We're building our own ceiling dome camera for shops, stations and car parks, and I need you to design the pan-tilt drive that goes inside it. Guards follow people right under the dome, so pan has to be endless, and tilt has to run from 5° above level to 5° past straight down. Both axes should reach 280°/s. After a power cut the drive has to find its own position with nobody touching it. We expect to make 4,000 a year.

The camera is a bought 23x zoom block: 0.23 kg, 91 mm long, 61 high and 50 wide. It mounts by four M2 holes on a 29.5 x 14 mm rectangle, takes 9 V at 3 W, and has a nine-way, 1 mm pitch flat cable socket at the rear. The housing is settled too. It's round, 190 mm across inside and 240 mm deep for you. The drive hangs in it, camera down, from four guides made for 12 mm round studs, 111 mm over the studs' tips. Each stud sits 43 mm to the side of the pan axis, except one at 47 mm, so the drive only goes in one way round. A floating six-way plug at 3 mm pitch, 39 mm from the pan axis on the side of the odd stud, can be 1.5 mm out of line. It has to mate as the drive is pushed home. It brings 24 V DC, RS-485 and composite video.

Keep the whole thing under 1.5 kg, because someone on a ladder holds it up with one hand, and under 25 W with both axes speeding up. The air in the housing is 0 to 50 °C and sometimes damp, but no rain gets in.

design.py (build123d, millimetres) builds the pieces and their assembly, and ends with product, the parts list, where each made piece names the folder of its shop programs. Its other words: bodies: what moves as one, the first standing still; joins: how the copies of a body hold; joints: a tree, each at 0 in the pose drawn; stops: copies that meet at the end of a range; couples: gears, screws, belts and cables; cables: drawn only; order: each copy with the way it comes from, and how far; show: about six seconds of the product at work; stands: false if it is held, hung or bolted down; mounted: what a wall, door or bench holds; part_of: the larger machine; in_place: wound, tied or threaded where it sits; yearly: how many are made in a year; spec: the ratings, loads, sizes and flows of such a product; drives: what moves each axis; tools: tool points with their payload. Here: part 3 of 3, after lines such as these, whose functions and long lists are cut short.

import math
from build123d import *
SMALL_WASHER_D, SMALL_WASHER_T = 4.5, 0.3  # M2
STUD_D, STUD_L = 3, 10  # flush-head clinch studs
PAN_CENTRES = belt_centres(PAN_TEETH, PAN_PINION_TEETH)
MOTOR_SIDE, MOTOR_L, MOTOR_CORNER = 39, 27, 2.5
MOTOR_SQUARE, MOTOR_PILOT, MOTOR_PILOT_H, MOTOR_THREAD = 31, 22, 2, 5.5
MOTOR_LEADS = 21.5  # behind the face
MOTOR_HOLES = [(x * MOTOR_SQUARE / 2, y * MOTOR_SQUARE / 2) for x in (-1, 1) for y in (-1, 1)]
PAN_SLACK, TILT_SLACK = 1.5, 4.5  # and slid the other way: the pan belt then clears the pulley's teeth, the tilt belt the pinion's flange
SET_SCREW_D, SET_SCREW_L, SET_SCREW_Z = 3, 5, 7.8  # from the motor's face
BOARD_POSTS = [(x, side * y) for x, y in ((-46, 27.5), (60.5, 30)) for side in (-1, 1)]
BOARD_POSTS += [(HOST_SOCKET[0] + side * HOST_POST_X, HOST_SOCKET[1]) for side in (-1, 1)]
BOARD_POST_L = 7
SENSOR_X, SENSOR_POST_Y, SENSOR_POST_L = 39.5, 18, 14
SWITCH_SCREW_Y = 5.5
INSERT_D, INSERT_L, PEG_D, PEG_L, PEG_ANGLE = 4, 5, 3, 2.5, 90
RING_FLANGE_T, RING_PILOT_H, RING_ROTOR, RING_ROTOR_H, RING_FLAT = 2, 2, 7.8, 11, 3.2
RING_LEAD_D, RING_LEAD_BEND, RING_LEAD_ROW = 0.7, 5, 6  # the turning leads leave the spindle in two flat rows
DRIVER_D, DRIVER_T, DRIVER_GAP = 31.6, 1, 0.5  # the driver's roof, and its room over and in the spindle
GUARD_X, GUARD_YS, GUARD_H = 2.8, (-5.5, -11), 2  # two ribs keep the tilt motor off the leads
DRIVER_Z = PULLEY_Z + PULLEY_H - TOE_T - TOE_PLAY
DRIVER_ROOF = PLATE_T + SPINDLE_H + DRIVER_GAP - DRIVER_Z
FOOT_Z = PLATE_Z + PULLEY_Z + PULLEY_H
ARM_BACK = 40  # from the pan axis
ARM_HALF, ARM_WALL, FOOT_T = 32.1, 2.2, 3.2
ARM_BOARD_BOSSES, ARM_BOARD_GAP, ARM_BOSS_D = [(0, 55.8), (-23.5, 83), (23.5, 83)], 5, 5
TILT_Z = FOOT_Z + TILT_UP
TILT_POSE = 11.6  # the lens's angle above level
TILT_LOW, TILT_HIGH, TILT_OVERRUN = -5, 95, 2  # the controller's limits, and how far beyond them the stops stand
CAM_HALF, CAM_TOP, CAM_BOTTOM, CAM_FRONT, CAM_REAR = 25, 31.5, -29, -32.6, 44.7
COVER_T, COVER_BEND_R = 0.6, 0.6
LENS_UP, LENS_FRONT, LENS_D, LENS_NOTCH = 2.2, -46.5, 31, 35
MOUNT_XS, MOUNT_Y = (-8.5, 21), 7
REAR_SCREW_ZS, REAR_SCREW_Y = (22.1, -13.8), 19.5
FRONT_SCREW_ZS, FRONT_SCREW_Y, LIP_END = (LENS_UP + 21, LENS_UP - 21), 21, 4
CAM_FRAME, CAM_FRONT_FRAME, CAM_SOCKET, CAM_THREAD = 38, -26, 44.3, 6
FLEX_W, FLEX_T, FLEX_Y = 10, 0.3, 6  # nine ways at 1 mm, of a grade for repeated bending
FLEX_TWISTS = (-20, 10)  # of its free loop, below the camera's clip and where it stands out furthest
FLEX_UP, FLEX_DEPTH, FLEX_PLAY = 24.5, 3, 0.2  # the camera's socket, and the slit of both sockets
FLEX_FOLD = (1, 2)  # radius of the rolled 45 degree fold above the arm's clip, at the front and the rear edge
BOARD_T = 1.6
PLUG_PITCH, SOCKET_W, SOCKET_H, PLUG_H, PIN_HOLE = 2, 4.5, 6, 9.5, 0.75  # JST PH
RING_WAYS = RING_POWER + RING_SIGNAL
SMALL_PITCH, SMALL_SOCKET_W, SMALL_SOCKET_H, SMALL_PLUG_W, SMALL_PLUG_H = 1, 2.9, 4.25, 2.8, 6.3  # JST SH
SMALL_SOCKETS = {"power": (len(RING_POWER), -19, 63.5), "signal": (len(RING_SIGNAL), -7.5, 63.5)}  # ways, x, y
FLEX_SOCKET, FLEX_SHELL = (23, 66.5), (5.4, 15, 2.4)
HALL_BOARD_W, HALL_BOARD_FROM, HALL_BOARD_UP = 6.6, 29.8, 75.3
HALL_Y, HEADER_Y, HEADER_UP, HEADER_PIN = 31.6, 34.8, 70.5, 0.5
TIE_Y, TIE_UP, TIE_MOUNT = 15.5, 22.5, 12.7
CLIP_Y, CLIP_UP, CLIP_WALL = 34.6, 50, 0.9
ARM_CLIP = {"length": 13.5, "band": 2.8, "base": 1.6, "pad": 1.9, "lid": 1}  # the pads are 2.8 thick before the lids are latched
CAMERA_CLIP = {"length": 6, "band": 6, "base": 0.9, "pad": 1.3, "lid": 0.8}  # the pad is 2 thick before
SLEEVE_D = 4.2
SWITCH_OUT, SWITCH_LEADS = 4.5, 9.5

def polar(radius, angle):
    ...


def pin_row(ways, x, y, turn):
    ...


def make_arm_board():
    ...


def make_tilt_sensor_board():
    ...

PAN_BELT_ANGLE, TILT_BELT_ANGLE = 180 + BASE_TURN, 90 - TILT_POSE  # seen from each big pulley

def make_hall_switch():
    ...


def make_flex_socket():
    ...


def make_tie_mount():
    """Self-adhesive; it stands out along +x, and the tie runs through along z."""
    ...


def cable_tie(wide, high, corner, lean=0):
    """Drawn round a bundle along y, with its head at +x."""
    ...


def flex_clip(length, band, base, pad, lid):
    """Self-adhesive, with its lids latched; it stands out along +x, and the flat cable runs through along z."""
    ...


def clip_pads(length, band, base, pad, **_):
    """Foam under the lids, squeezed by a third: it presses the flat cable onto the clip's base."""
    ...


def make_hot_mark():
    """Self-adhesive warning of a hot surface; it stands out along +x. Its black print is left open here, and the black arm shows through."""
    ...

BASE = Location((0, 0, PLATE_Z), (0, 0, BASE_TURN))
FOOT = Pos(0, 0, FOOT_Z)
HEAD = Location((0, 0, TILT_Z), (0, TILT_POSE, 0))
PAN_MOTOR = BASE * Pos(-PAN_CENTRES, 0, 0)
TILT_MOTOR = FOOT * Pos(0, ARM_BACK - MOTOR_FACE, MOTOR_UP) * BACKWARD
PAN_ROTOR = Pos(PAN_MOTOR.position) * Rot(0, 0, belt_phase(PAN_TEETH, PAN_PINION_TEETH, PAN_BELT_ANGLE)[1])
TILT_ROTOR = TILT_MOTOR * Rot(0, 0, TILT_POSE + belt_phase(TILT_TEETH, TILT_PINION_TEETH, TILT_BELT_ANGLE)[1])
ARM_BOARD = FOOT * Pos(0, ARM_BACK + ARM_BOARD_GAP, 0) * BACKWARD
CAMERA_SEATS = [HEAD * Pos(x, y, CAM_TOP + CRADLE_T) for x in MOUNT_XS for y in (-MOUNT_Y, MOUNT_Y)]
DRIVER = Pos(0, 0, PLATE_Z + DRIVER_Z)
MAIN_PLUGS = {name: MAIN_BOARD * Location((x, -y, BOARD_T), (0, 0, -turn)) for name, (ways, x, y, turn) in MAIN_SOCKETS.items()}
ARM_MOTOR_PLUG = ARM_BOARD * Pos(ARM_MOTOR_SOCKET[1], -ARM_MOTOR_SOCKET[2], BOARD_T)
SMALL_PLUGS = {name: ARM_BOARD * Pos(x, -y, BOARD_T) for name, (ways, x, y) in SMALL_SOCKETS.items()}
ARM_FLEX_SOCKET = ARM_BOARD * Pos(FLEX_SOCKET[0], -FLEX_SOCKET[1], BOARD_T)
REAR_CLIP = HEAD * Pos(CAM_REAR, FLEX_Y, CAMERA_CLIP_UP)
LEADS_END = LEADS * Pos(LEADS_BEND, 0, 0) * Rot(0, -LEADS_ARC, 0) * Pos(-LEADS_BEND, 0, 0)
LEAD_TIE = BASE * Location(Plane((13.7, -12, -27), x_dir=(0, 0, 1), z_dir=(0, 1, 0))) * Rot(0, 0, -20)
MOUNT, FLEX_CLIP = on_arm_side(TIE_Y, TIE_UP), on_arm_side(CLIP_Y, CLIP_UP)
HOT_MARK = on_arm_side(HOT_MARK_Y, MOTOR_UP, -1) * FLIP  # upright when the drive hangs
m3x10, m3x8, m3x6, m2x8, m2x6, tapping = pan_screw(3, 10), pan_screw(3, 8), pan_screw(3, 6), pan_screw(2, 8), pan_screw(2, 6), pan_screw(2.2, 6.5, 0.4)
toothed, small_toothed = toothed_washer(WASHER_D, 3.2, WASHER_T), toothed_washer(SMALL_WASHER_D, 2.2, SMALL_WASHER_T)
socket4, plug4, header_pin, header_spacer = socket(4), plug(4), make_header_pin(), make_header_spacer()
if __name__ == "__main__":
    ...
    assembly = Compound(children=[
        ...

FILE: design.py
        *[HEAD * Location((CAM_REAR, y, z), (0, 90, 0)) * m2x6 for y in (-REAR_SCREW_Y, REAR_SCREW_Y) for z in REAR_SCREW_ZS],  # Cover screw
        *[HEAD * Location((CAM_FRONT, FRONT_SCREW_Y, z), (0, -90, 0)) * m2x6 for z in FRONT_SCREW_ZS],  # Front screw
        REAR_CLIP * flex_clip(**CAMERA_CLIP),  # Rear clip-1
        REAR_CLIP * clip_pads(**CAMERA_CLIP),  # Rear clip pad-1
        *[place * small_toothed for place in CAMERA_SEATS],  # Small toothed washer
        *[place * Pos(0, 0, SMALL_WASHER_T) * m2x8 for place in CAMERA_SEATS],  # Camera screw
        ARM_BOARD * make_arm_board(),  # Arm board-1
        *[ARM_BOARD * Pos(x, -y, BOARD_T) * tapping for x, y in ARM_BOARD_BOSSES],  # Arm board screw
        ARM_FLEX_SOCKET * make_flex_socket(),  # Flat cable socket-1
        *[FOOT * Pos(x, 0, 0) * header_pin for x, _ in pin_row(3, 0, 0, 0)],  # Header pin
        *[place * header_spacer for place in (ARM_BOARD * Pos(0, -HEADER_UP, 0), FOOT * Pos(0, HEADER_Y, HALL_BOARD_UP))],  # Header spacer
        FOOT * Pos(0, 0, HALL_BOARD_UP) * make_tilt_sensor_board(),  # Tilt sensor board-1
        FOOT * Pos(0, HALL_Y, HALL_BOARD_UP + BOARD_T) * make_hall_switch(),  # Tilt home switch-1
        MOUNT * make_tie_mount(),  # Tie mount-1
        MOUNT * Pos(5.7, 0, 0) * cable_tie(7, 2 * SLEEVE_D + 0.4, 1.5, 25),  # Arm tie-1
        FLEX_CLIP * flex_clip(**ARM_CLIP),  # Flat cable clip-1
        FLEX_CLIP * clip_pads(**ARM_CLIP),  # Flat cable clip pads-1
        HOT_MARK * make_hot_mark(),  # Hot mark-1
    ])


# ================================================================ wiring
def route(body, frame, *points):
    return [(body, (frame * Pos(*p)).position) for p in points]


def way(frame, *direction):
    return (frame * Pos(*direction)).position - frame.position


def cable(d, finish, stops):
    """Stops are (body, point) or (body, point, direction); without a direction the cable runs smoothly through."""
    through = []
    for k, (body, point, *given) in enumerate(stops):
        legs = [(b[1] - a[1]).normalized() for a, b in zip(stops[max(k - 1, 0):k + 1], stops[max(k, 1):k + 2])]
        direction = (given[0] if given else sum(legs, Vector())).normalized()
        through.append([body, [round(v, 2) for v in point], [round(v, 3) for v in direction]])
    return {"d": d, "finish": finish, "through": through}

def loom(d, colours, starts, path, ends, spread, twist=0, before=None):
    """Wires from their own terminals, side by side along one path, to their own terminals. Before gives each its own stops ahead of its start."""
    wires = []
    for k, colour in enumerate(colours):
        stops, side = [*(before[k] if before else []), starts[k]], Vector(0.3, 1, 0.2)
        for n, (body, point, direction) in enumerate(cable(d, colour, [starts[k][:1] + (sum((s[1] for s in starts), Vector()) / len(starts),), *path,
                                                                       ends[k][:1] + (sum((e[1] for e in ends), Vector()) / len(ends),)])["through"][1:-1]):
            along = Vector(direction)
            side = (side - along * side.dot(along)).normalized()
            a, b = polar(spread, 360 * k / len(colours) + twist * n)
            stops.append((body, Vector(point) + side * a + along.cross(side) * b, along))
        wires.append(cable(d, colour + " plastic", stops + [ends[k]]))
    return wires


def plug_ways(body, frame, ways, pitch=PLUG_PITCH, high=PLUG_H):
    return [(body, (frame * Pos((k - (ways - 1) / 2) * pitch, 0, high - 0.5)).position, way(frame, 0, 0, -1)) for k in range(ways)]


def outlets(body, frame, points, direction):
    return [(body, (frame * Pos(*p)).position, way(frame, *direction)) for p in points]


BLACK, BROWN, RED, ORANGE, YELLOW, GREEN, BLUE, PURPLE = "#202022", "#8a4a30", "#c8202c", "#e07a20", "#e6cf2a", "#5f9f6a", "#2450b8", "#6a4a9c"
MOTOR_COLOURS = (ORANGE, YELLOW, BLUE, RED)
RING_COLOURS = (BLACK, BROWN, RED, ORANGE, YELLOW, GREEN) * 2
MOTOR_OUTLETS = [(MOTOR_SIDE / 2 - 1.4, y, -MOTOR_LEADS) for y in (-2.1, -0.7, 0.7, 2.1)]
PAN_SLEEVE = route("base", BASE, (-32, -2, -22), (-27.5, -8.5, -24.5), (-27.8, -16, -26), (-31.5, -22.5, -24), (-34.5, -26, -20.5))
TILT_SLEEVE = route("arm", FOOT, (27, -3.5, 26.5), (33, 0.5, 23), (36.6, 7.5, 20.8), (37.2, TIE_Y, TIE_UP - 2.2), (37, 28, 20), (36.5, 40, 18))
RING_SLEEVE = route("arm", FOOT, (3.6, -15.5, 8.2), (8.5, -18, 11), (15, -16.5, 14.8), (23, -13.5, 19), (31, -8, 23), (36.6, 3, 25), (37.2, TIE_Y, TIE_UP + 2.2), (37, 28, 24.6), (36.5, 40, 22.5))
TILT_TAIL = route("arm", FOOT, (37.5, 48, 13), (32, 57, 16), (26, 62, 35), (20, 63.5, 50))
RING_TAIL = route("arm", FOOT, (33.5, 50, 26), (30, 57, 48), (16, 63, 62), (-5, 63, 64))
RING_LOOP_PATH = [*route("base", BASE, (5, -7, -31.8)), ("base", LEAD_TIE.position, way(LEAD_TIE, 0, 1, 0)), *route("base", BASE, (22.5, -11.5, -25.2), (29, -6.5, -24), (27, 0.5, -23))]
SENSOR_PATH = route("base", BASE, (52, -4, 9.5), (62, -16, 9), (69.5, -22, 7), (73, -28, 2), (72.8, -32, -3.5), (71.5, -36, -9), (69.3, -39, -13.6), (65.5, -40, -16.2))


def ring_neck(k):
    """A turning lead from the slip ring's rotor, up the driver's bore and forward over its roof between the two ribs."""
    row, place = divmod(k, RING_LEAD_ROW)
    x, y, bend = (place - (RING_LEAD_ROW - 1) / 2) * RING_LEAD_D, (row + 1) * RING_LEAD_D, RING_LEAD_BEND + row * RING_LEAD_D
    level = DRIVER_ROOF + DRIVER_T + (row + 0.6) * RING_LEAD_D
    return (outlets("arm", DRIVER, [(x, y - 1.5 * RING_LEAD_D, RING_ROTOR_H - DRIVER_Z), (x, y, level - bend)], (0, 0, 1))
            + outlets("arm", DRIVER, [(x, y - bend, level), (x, GUARD_YS[1], level)], (0, -1, 0)))


def flex_strand(share):
    """A strand of the camera's flat cable; share runs from 0 at its front edge to 1 at its rear edge."""
    across = (share - 0.5) * (FLEX_W - FLEX_T)

    def through(body, frame, clip, toward):
        return outlets(body, frame, [(clip["base"] + FLEX_T / 2, across, toward * end * clip["length"] / 2) for end in (-1, 1)], (0, 0, toward))

    stops = outlets("head", HEAD, [(x, FLEX_Y + across, FLEX_UP) for x in (CAM_SOCKET - FLEX_DEPTH, CAM_SOCKET)], (1, 0, 0))
    stops += through("head", REAR_CLIP, CAMERA_CLIP, -1)
    upper, lower = (Vector(*polar(across, 90 + twist)) for twist in FLEX_TWISTS)
    stops += outlets("head", HEAD, [upper + (50.5, FLEX_Y, 6)], (0.3, 0, -1))
    stops += outlets("arm", FOOT, [lower + (62, 19, 61)], (0.02, 0.25, -1))
    stops += outlets("arm", FOOT, [(43, CLIP_Y + across - 3, 33.8)], (-1, 0.3, -0.1))
    stops += through("arm", FLEX_CLIP, ARM_CLIP, 1)

    # the fold rolls the ribbon over toward the arm and sends it backward, so that its front edge becomes the lower one
    r, side, high = FLEX_FOLD[0] + share * (FLEX_FOLD[1] - FLEX_FOLD[0]), ARM_HALF + 0.7, FLEX_SOCKET[1] + across
    run, lean = math.pi * r / math.sqrt(2), r / math.sqrt(2)
    stops += outlets("arm", FOOT, [(side + 2 * r, CLIP_Y + across, high - run)], (0, 0, 1))
    stops += outlets("arm", FOOT, [(side + r, CLIP_Y + across + run / 2 - lean, high - run / 2 + lean)], (-math.sqrt(2), 1, 1))
    stops += outlets("arm", FOOT, [(side, y, high) for y in (CLIP_Y + across + run, ARM_BACK + ARM_BOARD_GAP)], (0, 1, 0))
    stops += outlets("arm", ARM_FLEX_SOCKET, [(x, -across, FLEX_SHELL[2] / 2) for x in (7, FLEX_SHELL[0] / 2 - FLEX_DEPTH)], (-1, 0, 0))
    return cable(FLEX_T, "#a4a9ac plastic", stops)


RING_NECKS = [ring_neck(k) for k in range(len(RING_WAYS))]
FLEX_STRANDS = round(FLEX_W / FLEX_T)

# Rails: 24 V DC, 0.75 A while both motors speed up, from the housing's blind-mate connector through a 2.5 A slow-blow fuse, past a surge suppressor and through
# a diode against wrong polarity; 9 V, 0.5 A, from the step-down converter, for the camera; 5 V, 0.1 A, from the regulator, for logic and pan sensor.
# The RS-485 pair and the video pair have suppressors of their own. There is no stop button: the housing switches the 24 V.
# Pan motor: driver U4, four leads to J2. Pan home switch: three leads to J3. Tilt motor: driver U5, through J4, slip ring ways 1 to 4, the arm board and four leads.
# The processor counts each driver's step pulses, and sets its current: 0.6 A a phase while it speeds up or brakes, 0.41 A in fast travel,
# 0.33 A in slow tours and tracking, and half of that at rest.
# Camera: ways 5 and 6 (9 V, ground) and 8 to 12 (video, its return, data both ways, ground), arm board, flat cable. Tilt home switch: 9 V, way 7, angle header.
# The slip ring goes in and comes out from below with its two small plugs on: they pass spindle and driver one after the other.
CABLES = [
    *loom(1.3, MOTOR_COLOURS, outlets("base", PAN_MOTOR, MOTOR_OUTLETS, (1, 0, 0)), PAN_SLEEVE, plug_ways("base", MAIN_PLUGS["motor"], 4), 1),
    cable(SLEEVE_D, "#38393c plastic", PAN_SLEEVE),
    *loom(1.3, MOTOR_COLOURS, outlets("arm", TILT_MOTOR, MOTOR_OUTLETS, (1, 0, 0)), TILT_SLEEVE + TILT_TAIL, plug_ways("arm", ARM_MOTOR_PLUG, 4), 1),
    cable(SLEEVE_D, "#5d6166 plastic", TILT_SLEEVE),
    *loom(RING_LEAD_D, RING_COLOURS, outlets("base", LEADS_END, [(*polar(1.3, 30 * k), 0) for k in range(12)], (0, 0, -1)), RING_LOOP_PATH, plug_ways("base", MAIN_PLUGS["ring"], 12), 1.3),
    *loom(RING_LEAD_D, RING_COLOURS, [neck[-1] for neck in RING_NECKS], RING_SLEEVE + RING_TAIL,
          [end for name, (ways, *_) in SMALL_SOCKETS.items() for end in plug_ways("arm", SMALL_PLUGS[name], ways, SMALL_PITCH, SMALL_PLUG_H)], 1.3, before=[neck[:-1] for neck in RING_NECKS]),
    cable(SLEEVE_D, "#5d6166 plastic", RING_SLEEVE),
    *loom(1.2, (BROWN, PURPLE, BLACK), outlets("base", BASE, [(SENSOR_X + SWITCH_OUT, y, SWITCH_LEADS) for y in (-1.6, 0, 1.6)], (1, 0, 0)), SENSOR_PATH,
          plug_ways("base", MAIN_PLUGS["sensor"], 3), 1, 50),
    *[flex_strand(k / (FLEX_STRANDS - 1)) for k in range(FLEX_STRANDS)],
]


# ================================================================ the product
def copies(name, *numbers):
    return [f"{name}-{n}" for n in numbers or (1,)]


def made(folder, material, finish, **more):
    return {"folder": folder, "material": material, "finish": finish, **more}


def bought(name, material, finish, grams, **more):
    return {"bought": name, "material": material, "finish": finish, "grams": grams, **more}


def thread(male, d, pitch, start, end):
    return {"male": male, "d": d, "pitch": pitch, "from": list(start), "to": list(end)}


def put(names, direction=None, travel=30, frame=Pos()):
    return {"put": names, "from": [round(v, 4) for v in way(frame, *direction)], "travel": travel} if direction else {"put": names}


def motor(n):
    return [f"{name}-{n}" for name in ("Motor caps", "Motor stator", "Motor tie rods", "Motor rotor")]


def bearing(joint, n):
    return [f"{joint} bearing {ring} ring-{n}" for ring in ("inner", "outer")]


ABOVE, BELOW, FRONT, BEHIND, RIGHT = (0, 0, 1), (0, 0, -1), (0, -1, 0), (0, 1, 0), (1, 0, 0)
STEPPER = "NEMA stepper motor 16, 39 x 27, D shaft 5, 0.14 N m, 0.6 A"
SLIP_RING = "capsule slip ring, 12 ways, 2 A, 19 mm, with flange"
CAMERA = "23x zoom block camera in its shield case, 9 V 3 W"
CLIP = "self-adhesive flat cable clip with latched lid and foam pad, 10 wide, {length} long"
TIMER = "interval timer 82C54, PLCC-28, 5 V"
HEADER = "right-angle pin header, 3 ways, 2 mm"
MXL_BELT = "timing belt MXL, 4.8 wide, endless, 243.8 long, 120 teeth"
VIOLET, NYLON, WHITE = "#847f92 anodised aluminium", "PA6-GF30", "#efe9d6 plastic"
MAIN_SOLDERED = ["Housing socket-1", "Motor socket-1", "Sensor socket-1", "Slip ring socket-1", "Processor socket-1", "Inlet choke-1", "Converter choke-1", "Step timer leads-1",
                 *[f"{name} capacitor-1" for name in ("Reservoir", "Converter", "Camera rail", "Logic rail", "Timer")]]
ARM_SOLDERED = ["Motor socket-2", "Arm power socket-1", "Arm signal socket-1", "Flat cable socket-1"]
ARM_PLUGGED = ["Motor plug-2", "Arm power plug-1", "Arm signal plug-1"]
CAMERA_BLOCK = ["Camera body-1", "Camera glass-1", "Camera electronics-1", "Camera flex circuits-1", "Camera cover-1", "Camera back-1",
                *copies("Cover screw", 1, 2, 3, 4), *copies("Front screw", 1, 2)]
POSTS = range(1, len(BOARD_POSTS) + 1)
HEADER_PINS = copies("Header pin", 1, 2, 3)
PAN_MOTOR_WASHERS, BOARD_WASHERS, FOOT_WASHERS, HUB_WASHERS = (copies("Toothed washer", *numbers) for numbers in (range(1, 5), range(5, 11), range(11, 14), range(14, 17)))

product = {
    "name": "Speed dome pan-tilt drive",
    "yearly": 4000,
    "pieces": {
        "Base plate": made("base_plate", "aluminium 5052-H32", VIOLET),
        "Guide stud": made("guide_stud", "acetal (POM)", "black plastic"),
        "Pan spindle": made("pan_spindle", "free-cutting steel 11SMnPb30", "blackened steel"),
        "Bearing spacer": made("bearing_spacer", "free-cutting steel 11SMnPb30", "blackened steel"),
        "Bearing sleeve": made("bearing_sleeve", "free-cutting steel 11SMnPb30", "blackened steel"),
        "Pan pulley": made("pan_pulley", "PBT-GF30", "black plastic"),  # it doesn't swell off its sleeve in damp air
        "Index disc": made("index_disc", "stainless spring steel 301", "stainless steel"),
        "Slip ring driver": made("slip_ring_driver", "PA6", "black plastic"),
        "Pan pinion": made("pan_pinion", NYLON, "black plastic"),
        "Pan pinion hub": made("pan_pinion_hub", "aluminium 6061-T6", "aluminium"),
        "Tilt pinion": made("tilt_pinion", NYLON, "black plastic"),
        "Tilt pinion hub": made("tilt_pinion_hub", "aluminium 6061-T6", "aluminium"),
        "Sensor strip": made("sensor_strip", "stainless steel 304", "stainless steel"),
        "Arm": made("arm", "PBT-GF30", "black plastic"),
        "Tilt pulley": made("tilt_pulley", NYLON, "black plastic"),
        "Tilt shaft": made("tilt_shaft", "free-cutting steel 11SMnPb30", "blackened steel"),
        "Cradle": made("cradle", "aluminium 5052-H32", VIOLET),
        "Controller board": made("controller_board", "FR4", "dark green plastic"),
        "Arm board": made("arm_board", "FR4", "dark green plastic"),
        "Tilt sensor board": made("tilt_sensor_board", "FR4", "dark green plastic"),
        "Motor caps": bought(STEPPER, "die-cast aluminium", "aluminium", 48, threads=[thread(False, 3, 0.5, (x, y, 0), (x, y, -MOTOR_THREAD)) for x, y in MOTOR_HOLES]),
        "Motor stator": bought(STEPPER, "laminated steel", "#6a707a steel", 66),
        "Motor tie rods": bought(STEPPER, "steel", "yellow zinc steel", 5),
        "Motor rotor": bought(STEPPER, "steel", "ground steel", 31),
        "Pan belt": bought(MXL_BELT, "rubber", "black rubber", 1.4, flexible=True),
        "Tilt belt": bought(MXL_BELT, "rubber", "black rubber", 1.4, flexible=True),
        "Slip ring stator": bought(SLIP_RING, "polycarbonate", "black plastic", 22),
        "Slip ring rotor": bought(SLIP_RING, "polycarbonate", "black plastic", 8),
        "Slip ring sleeve": bought(SLIP_RING, "polyolefin", "#b3202c plastic", 0.1),
        "Camera body": bought(CAMERA, "polycarbonate", "#26282c plastic", 132, threads=[
            *[thread(False, 2, 0.4, (x, y, CAM_TOP - COVER_T), (x, y, CAM_TOP - COVER_T - CAM_THREAD)) for x in MOUNT_XS for y in (-MOUNT_Y, MOUNT_Y)],
            *[thread(False, 2, 0.4, (CAM_REAR - 2 * COVER_T, y, z), (CAM_FRAME, y, z)) for y in (-REAR_SCREW_Y, REAR_SCREW_Y) for z in REAR_SCREW_ZS],
            *[thread(False, 2, 0.4, (CAM_FRONT + 2 * COVER_T, FRONT_SCREW_Y, z), (CAM_FRONT + 2 * COVER_T + CAM_THREAD, FRONT_SCREW_Y, z)) for z in FRONT_SCREW_ZS]]),
        "Camera cover": bought(CAMERA, "steel", "#353537 paint", 57),
        "Camera back": bought(CAMERA, "steel", "#353537 paint", 35),
        **{name: bought(CAMERA, "steel", "blackened steel", 0.25, threads=[thread(True, 2, 0.4, (0, 0, 0), (0, 0, -6))]) for name in ("Cover screw", "Front screw")},
        "Camera glass": bought(CAMERA, "glass", "clear", 4),
        "Camera electronics": bought(CAMERA, "FR4", "#1f5a45 plastic", 28),
        "Camera flex circuits": bought(CAMERA, "polyimide", "#c07a3c plastic", 1),
        "Pan home switch": bought("slotted optical switch, 5 V, with leads", "polycarbonate", "black plastic", 3,
                                  threads=[thread(False, 2, 0.4, (0, y, SENSOR_POST_L), (0, y, SENSOR_POST_L - 5)) for y in (-SWITCH_SCREW_Y, SWITCH_SCREW_Y)]),
        "Tilt home switch": bought("Hall switch A1101, 3.8 to 24 V, on a lead spacer", "tinned copper leads", "black plastic", 0.2),
        "Header pin": bought(HEADER, "tinned brass", "tinned", 0.04),
        "Header spacer": bought(HEADER, "nylon", "black plastic", 0.03),
        "Home magnet": {"bought": "MAGNET 3x1.5"},  # south pole toward the Hall switch
        "Pan bearing inner ring": {"bought": "BEARING 6804"},
        "Pan bearing outer ring": {"bought": "BEARING 6804"},
        "Tilt bearing inner ring": {"bought": "BEARING 688"},
        "Tilt bearing outer ring": {"bought": "BEARING 688"},
        "Spindle circlip": bought("shaft circlip DIN 471 20 x 1.2, groove 19 x 1.3", "spring steel", "blackened spring steel", 1.308, flexible=True),
        "Pan wave washer": bought("wave spring washer for bearing 6000, 25.6 x 21.4 x 0.3, 40 N", "spring steel", "bright steel", 0.365, flexible=True),  # it bears on the 6804's inner ring only
        "Wave washer": bought("wave spring washer for bearing 625, 15.6 x 12.8 x 0.2, 20 N", "spring steel", "bright steel", 0.1, flexible=True),  # the 688 has the same outside
        "E-clip": {"bought": "DIN6799 6"},
        "Guide clinch stud": bought("self-clinching flush-head stud M3 x 10", "steel", "zinc steel", 0.6, threads=[thread(True, STUD_D, 0.5, (0, 0, 2), (0, 0, STUD_L))]),
        "Hub clinch stud": {"bought": f"STUD M{STUD_D}x{STUD_L}"},
        "Board post": {"bought": f"STANDOFF M3x{BOARD_POST_L}"},
        "Sensor post": {"bought": f"STANDOFF M3x{SENSOR_POST_L}"},
        "Insert": {"bought": f"INSERT M3x{INSERT_L}"},
        "Hub nut": {"bought": "ISO4032 M3"},
        "Washer": bought("small washer ISO 7092 M3, 6 x 0.5", "steel", "zinc steel", 0.08),
        "Toothed washer": bought("toothed lock washer DIN 6797 A 3.2", "spring steel", "zinc steel", 0.06),
        "Small toothed washer": bought("toothed lock washer DIN 6797 A 2.2", "spring steel", "blackened steel", 0.02),
        "Spring washer": bought("spring lock washer M3, DIN 7980, square section, 3.1 x 5.6 x 1", "zinc steel", "zinc steel", 0.102),
        # washers are captive on their screws; machine screws without a lock washer, and the pan motor's, are fitted with thread locker
        "Spindle screw": {"bought": "ISO10642 M3x6"},
        "Set screw": {"bought": f"ISO4026 M{SET_SCREW_D}x{SET_SCREW_L}"},
        **{name: {"bought": "ISO7045 M3x8"} for name in ("Slip ring screw", "Pan motor screw", "Tilt motor screw")},
        "Foot screw": {"bought": "ISO7045 M3x10"},
        **{name: {"bought": "ISO7045 M3x6"} for name in ("Strip screw", "Board screw")},
        **{name: {"bought": "TAPPING 2.2x6.5"} for name in ("Disc screw", "Arm board screw")},
        "Switch screw": {"bought": "ISO4762 M2x5", "finish": "zinc steel"},
        "Camera screw": {"bought": "ISO7045 M2x8", "finish": "blackened steel"},
        **{f"{name} socket": bought(f"JST PH board socket, {ways} ways, 2 A", "tinned brass pins in nylon", WHITE, round(0.08 * ways, 2)) for name, ways in (("Motor", 4), ("Sensor", 3), ("Slip ring", 12))},
        **{f"{name} plug": bought(f"JST PH crimp plug, {ways} ways, 2 A", "nylon", WHITE, round(0.07 * ways, 2)) for name, ways in (("Motor", 4), ("Sensor", 3), ("Slip ring", 12))},
        **{f"Arm {name} socket": bought(f"JST SH board socket, {ways} ways, 1 A", "tinned bronze pins in nylon", WHITE, round(0.03 * ways, 2)) for name, (ways, *_) in SMALL_SOCKETS.items()},
        **{f"Arm {name} plug": bought(f"JST SH crimp plug, {ways} ways, 1 A", "nylon", WHITE, round(0.02 * ways, 2)) for name, (ways, *_) in SMALL_SOCKETS.items()},
        "Housing socket": bought("Micro-Fit BMI blind-mate board header, 6 ways, 3 mm, 5 A", "tinned brass pins in LCP", "black plastic", 1.8),
        **{f"{name} capacitor": bought(f"surface-mount electrolytic capacitor {value}", "aluminium", "aluminium", grams) for name, value, grams in (
            ("Reservoir", "1000 uF 35 V", 4.5), ("Converter", "220 uF 35 V", 0.9), ("Camera rail", "220 uF 16 V", 0.7), ("Logic rail", "100 uF 16 V", 0.5), ("Timer", "10 uF 16 V", 0.1))},
        "Inlet choke": bought("shielded surface-mount choke 10 uH 3 A", "tinned copper wire in ferrite", "#55585e plastic", 1.5),
        "Converter choke": bought("shielded surface-mount choke 47 uH 2.5 A", "tinned copper wire in ferrite", "#55585e plastic", 4.5),
        "Step timer": bought(TIMER, "epoxy", "black plastic", 1),
        "Step timer leads": bought(TIMER, "tinned copper", "tinned", 0.15),
        "Processor socket": bought("surface-mount PLCC-44 socket", "tinned bronze contacts in PPS", "#6b4636 plastic", 1.8),
        "Processor": bought("microcontroller ATmega8535-16J, PLCC-44, 5 V", "tinned copper leads in epoxy", "black plastic", 2.3),
        "Flat cable socket": bought("flat cable socket, 9 ways, 1 mm, 1 A", "tinned bronze contacts in LCP", WHITE, 0.4),
        "Tie mount": bought("self-adhesive cable tie mount 12.7 x 12.7", "nylon", "white plastic", 0.3),
        **{name: bought("nylon strap tie, 2.5 wide, drawn tight and clipped", "nylon", WHITE, 0.2, flexible=True) for name in ("Arm tie", "Lead tie")},
        "Flat cable clip": bought(CLIP.format(**ARM_CLIP), "nylon", "white plastic", 0.4),
        "Flat cable clip pads": bought(CLIP.format(**ARM_CLIP), "foam", "white plastic", 0.05),
        "Rear clip": bought(CLIP.format(**CAMERA_CLIP), "nylon", "black plastic", 0.2),
        "Rear clip pad": bought(CLIP.format(**CAMERA_CLIP), "foam", "black plastic", 0.04),
        "Hot mark": bought("self-adhesive warning label ISO 7010 W017, hot surface, 25 mm a side", "polyester", YELLOW + " plastic", 0.07),
    },
    "bodies": {
        "base": ["Base plate-1"],
        "arm": ["Arm-1", "Pan pulley-1", "Bearing sleeve-1", "Bearing spacer-1", "Index disc-1", "Slip ring driver-1", "Slip ring rotor-1", "Tilt belt-1", "Wave washer-1", "Arm board-1",
                *HEADER_PINS, *copies("Header spacer", 1, 2), "Tilt sensor board-1", "Tilt home switch-1", "Tie mount-1", "Arm tie-1", "Flat cable clip-1", "Flat cable clip pads-1", "Hot mark-1",
                *motor(2)[:3], *ARM_SOLDERED, *ARM_PLUGGED, *copies("Pan bearing outer ring", 1, 2), *copies("Tilt bearing outer ring", 1, 2),
                *copies("Insert", 1, 2, 3), *copies("Disc screw", 1, 2, 3, 4), *FOOT_WASHERS, *copies("Foot screw", 1, 2, 3),
                *copies("Washer", 1, 2, 3, 4), *copies("Spring washer", 1, 2, 3, 4), *copies("Tilt motor screw", 1, 2, 3, 4), *copies("Arm board screw", 1, 2, 3)],
        "head": ["Cradle-1", "Tilt pulley-1", "Tilt shaft-1", "E-clip-1", "Home magnet-1", *CAMERA_BLOCK, "Rear clip-1", "Rear clip pad-1",
                 *copies("Tilt bearing inner ring", 1, 2), *copies("Hub clinch stud", 1, 2, 3), *HUB_WASHERS, *copies("Hub nut", 1, 2, 3),
                 *copies("Small toothed washer", 1, 2, 3, 4), *copies("Camera screw", 1, 2, 3, 4)],
        "pan rotor": ["Motor rotor-1", "Pan pinion-1", "Pan pinion hub-1", "Set screw-1"],
        "tilt rotor": ["Motor rotor-2", "Tilt pinion-1", "Tilt pinion hub-1", "Set screw-2"],
    },
    "joins": [
        *[[name, "Base plate-1", "press"] for name in copies("Guide clinch stud", 1, 2, 3, 4) + copies("Board post", *POSTS) + copies("Sensor post", 1, 2)],  # clinched
        *[[name, "Cradle-1", "press"] for name in copies("Hub clinch stud", 1, 2, 3)],  # clinched
        *[[name, "Pan pulley-1", "press"] for name in copies("Insert", 1, 2, 3)],  # knurled and melted in
        ["Pan pulley-1", "Bearing sleeve-1", "overmould"],
        *[[name, "Bearing sleeve-1", "press"] for name in copies("Pan bearing outer ring", 1, 2)],
        ["Pan pinion-1", "Pan pinion hub-1", "press"], ["Tilt pinion-1", "Tilt pinion hub-1", "press"],
        ["Tilt bearing outer ring-1", "Arm-1", "press"], ["Home magnet-1", "Tilt pulley-1", "glue"],
        *[[name, "Controller board-1", "solder"] for name in MAIN_SOLDERED],
        *[[name, "Arm board-1", "solder"] for name in (*ARM_SOLDERED, *HEADER_PINS)],
        *[[name, "Tilt sensor board-1", "solder"] for name in (*HEADER_PINS, "Tilt home switch-1")],
        ["Processor-1", "Processor socket-1", "press"],  # held by spring contacts and drawn out with a puller
        *[[f"{name} plug-{n}", f"{name} socket-{n}", "press"]  # held by contacts and a detent, and pulled by hand
          for name, n in (("Motor", 1), ("Motor", 2), ("Sensor", 1), ("Slip ring", 1), ("Arm power", 1), ("Arm signal", 1))],
        ["Camera glass-1", "Camera body-1", "glue"], ["Camera flex circuits-1", "Camera electronics-1", "solder"],  # by the camera's maker
        ["Tie mount-1", "Arm-1", "glue"], ["Flat cable clip-1", "Arm-1", "glue"], ["Rear clip-1", "Camera back-1", "glue"],  # by their own foam tape
        ["Hot mark-1", "Arm-1", "glue"],  # by its own adhesive
        ["Arm tie-1", "Tie mount-1", "tie"],
    ],
    "joints": [
        {"name": "pan", "type": "hinge", "on": "base", "moves": "arm", "at": [0, 0, FOOT_Z], "axis": [0, 0, 1]},
        {"name": "tilt", "type": "hinge", "on": "arm", "moves": "head", "at": [0, 0, TILT_Z], "axis": [0, 1, 0], "range": [TILT_LOW - TILT_POSE, TILT_HIGH - TILT_POSE]},
        {"name": "pan motor", "type": "hinge", "on": "base", "moves": "pan rotor", "at": list(PAN_MOTOR.position), "axis": [0, 0, 1]},
        {"name": "tilt motor", "type": "hinge", "on": "arm", "moves": "tilt rotor", "at": list(TILT_MOTOR.position), "axis": [0, 1, 0]},
    ],
    "stops": [  # beyond the controller's range: only a hand or lost steps reach them
        {"joint": "tilt", "at": limit - TILT_POSE, "between": ["Tilt pulley-1", "Arm-1"]} for limit in (TILT_LOW - TILT_OVERRUN, TILT_HIGH + TILT_OVERRUN)],
    "couples": [
        {"follows": "pan motor", "drive": "pan", "between": ["Pan pinion-1", "Pan pulley-1"], "belt": "Pan belt-1"},
        {"follows": "tilt motor", "drive": "tilt", "between": ["Tilt pinion-1", "Tilt pulley-1"], "belt": "Tilt belt-1"},
    ],
    "drives": [  # through 3:1; peak: 0.14 N m at 0.6 A; rated: 0.096 N m at 0.41 A, of which seven tenths are left at 140 rpm
        {"joint": "pan", "by": ["Motor stator-1", "Motor rotor-1"], "rated": 0.2, "peak": 0.4, "speed": 280},
        {"joint": "tilt", "by": ["Motor stator-2", "Motor rotor-2"], "rated": 0.2, "peak": 0.4, "speed": 280},
    ],
    "tools": [{"on": "Camera body-1", "at": list((HEAD * Pos(LENS_FRONT, 0, LENS_UP)).position), "payload_kg": 0.23}],
    "cables": CABLES,
    "order": [
        put(["Base plate-1"]),
        put(copies("Guide clinch stud", 1, 2), BEHIND, 12, BASE), put(copies("Guide clinch stud", 3, 4), FRONT, 12, BASE),
        put(copies("Board post", *POSTS), ABOVE), put(copies("Sensor post", 1, 2), BELOW),
        put(copies("Guide stud", 1, 2), FRONT, 30, BASE), put(copies("Guide stud", 3, 4), BEHIND, 30, BASE),
        put(["Pan spindle-1"], ABOVE), put(copies("Spindle screw", 1, 2, 3), BELOW),
        {"group": "pulley", "steps": [
            put(["Bearing sleeve-1"]), put(["Pan pulley-1"], ABOVE),  # moulded round it
            put(copies("Insert", 1, 2, 3), ABOVE), put(bearing("Pan", 1), ABOVE), put(["Bearing spacer-1"], ABOVE), put(bearing("Pan", 2), ABOVE),
            put(["Index disc-1"], BELOW), put(copies("Disc screw", 1, 2, 3, 4), BELOW)]},
        put(["Pan wave washer-1"], ABOVE), put(["@pulley"], ABOVE), put(["Spindle circlip-1"], ABOVE),
        # the two inner screws, which the belt will cover, are only snugged and guide the motor; it stands at the slack end of its slots
        put(motor(1), BELOW), put(PAN_MOTOR_WASHERS[2:], ABOVE), put(copies("Pan motor screw", 3, 4), ABOVE),
        {"group": "pan pinion", "steps": [
            put(["Pan pinion-1"]), put(["Pan pinion hub-1"], ABOVE), {"put": ["Pan belt-1"], "path": [[*polar(PAN_CENTRES, PAN_BELT_ANGLE), 0], [0, 0, 20]]}]},
        put(["@pan pinion"], ABOVE), put(["Set screw-1"], FRONT, 10, PAN_ROTOR),
        # a spring gauge draws the motor out with 28 N, and the two outer screws, clear of the belt, clamp it there
        put(PAN_MOTOR_WASHERS[:2], ABOVE), put(copies("Pan motor screw", 1, 2), ABOVE),
        {"group": "pan sensor", "steps": [put(["Pan home switch-1"]), put(["Sensor strip-1"], ABOVE), put(copies("Switch screw", 1, 2), ABOVE)]},
        put(["@pan sensor"], RIGHT, 40, BASE), put(copies("Washer", 5, 6), ABOVE), put(copies("Strip screw", 1, 2), ABOVE),
        put(["Slip ring driver-1"], ABOVE), put(["Arm-1"], ABOVE), put(FOOT_WASHERS, ABOVE), put(copies("Foot screw", 1, 2, 3), ABOVE),
        # plugs first, and with the rotor's flats toward the arm's sides
        put(["Slip ring stator-1", "Slip ring rotor-1", "Slip ring sleeve-1"], BELOW), put(copies("Slip ring screw", 1, 2, 3), BELOW, 40),
        put(bearing("Tilt", 1), FRONT), put(["Wave washer-1"], BEHIND), put(bearing("Tilt", 2), BEHIND),
        {"group": "cradle", "steps": [
            put(["Cradle-1"]), put(copies("Hub clinch stud", 1, 2, 3), FRONT, 12), put(["Tilt pulley-1"], BEHIND), put(["Home magnet-1"], BEHIND),
            put(["Tilt shaft-1"], BEHIND), put(HUB_WASHERS, BEHIND), put(copies("Hub nut", 1, 2, 3), BEHIND), put(["Tilt belt-1"], BEHIND)]},
        # the belt hangs on its pulley, and its slack end goes down through the arm's window as the shaft enters
        put(["@cradle"], FRONT, 40), put(["E-clip-1"], BELOW, 15, HEAD),
        {"group": "tilt pinion", "steps": [put(["Tilt pinion hub-1"]), put(["Tilt pinion-1"], BEHIND)]},
        {"group": "tilt motor", "steps": [put(motor(2)), put(["@tilt pinion"], BEHIND), put(["Set screw-2"], FRONT, 10, TILT_ROTOR)]},
        # the pinion enters the slack loop high; a spring gauge pushes the motor down with 30 N while its screws are driven
        {"put": ["@tilt motor"], "path": [[0, 0, TILT_SLACK], [0, -80, 0]]},
        put(copies("Washer", 1, 2, 3, 4), BEHIND), put(copies("Spring washer", 1, 2, 3, 4), BEHIND), put(copies("Tilt motor screw", 1, 2, 3, 4), BEHIND),
        put(CAMERA_BLOCK, FRONT, 60), put(copies("Small toothed washer", 1, 2, 3, 4), ABOVE, 15, HEAD), put(copies("Camera screw", 1, 2, 3, 4), ABOVE, 15, HEAD),
        {"group": "tilt sensor", "steps": [put(["Tilt sensor board-1"]), put(["Tilt home switch-1"], ABOVE), put(HEADER_PINS + copies("Header spacer", 1, 2), BELOW)]},
        {"group": "arm board", "steps": [put(["Arm board-1"]), put(ARM_SOLDERED, BEHIND), put(["@tilt sensor"], FRONT)]},
        put(["@arm board"], BEHIND), put(copies("Arm board screw", 1, 2, 3), BEHIND),
        {"group": "controller", "steps": [put(["Controller board-1"]), put(MAIN_SOLDERED + ["Step timer-1"], BELOW), put(["Processor-1"], BELOW)]},
        put(["@controller"], BELOW, 40), put(BOARD_WASHERS, BELOW), put(copies("Board screw", *POSTS), BELOW),
        put(["Motor plug-1", "Sensor plug-1", "Slip ring plug-1"], BELOW), put(ARM_PLUGGED, BEHIND),
        put(["Tie mount-1", "Flat cable clip-1", "Flat cable clip pads-1"], RIGHT), put(["Rear clip-1", "Rear clip pad-1"], RIGHT, 15, HEAD),
        put(["Hot mark-1"], RIGHT, 15, HOT_MARK),
        {"put": ["Arm tie-1", "Lead tie-1"], "in_place": "tied"},
    ],
    "show": [
        {"move": {"pan": 70, "tilt": -15}, "seconds": 1.2}, {"move": {"pan": 180, "tilt": 45}, "seconds": 1.4},
        {"move": {"pan": 300, "tilt": 78}, "seconds": 1.6}, {"move": {"pan": 360, "tilt": 0}, "seconds": 1.8},
    ],
    "stands": False,
    "mounted": copies("Guide stud", 1, 2, 3, 4),  # in service it hangs from them, camera down
    "part_of": "ceiling dome camera",
    "spec": {"grams": 1200, "volts": 24, "watts": 18},
}
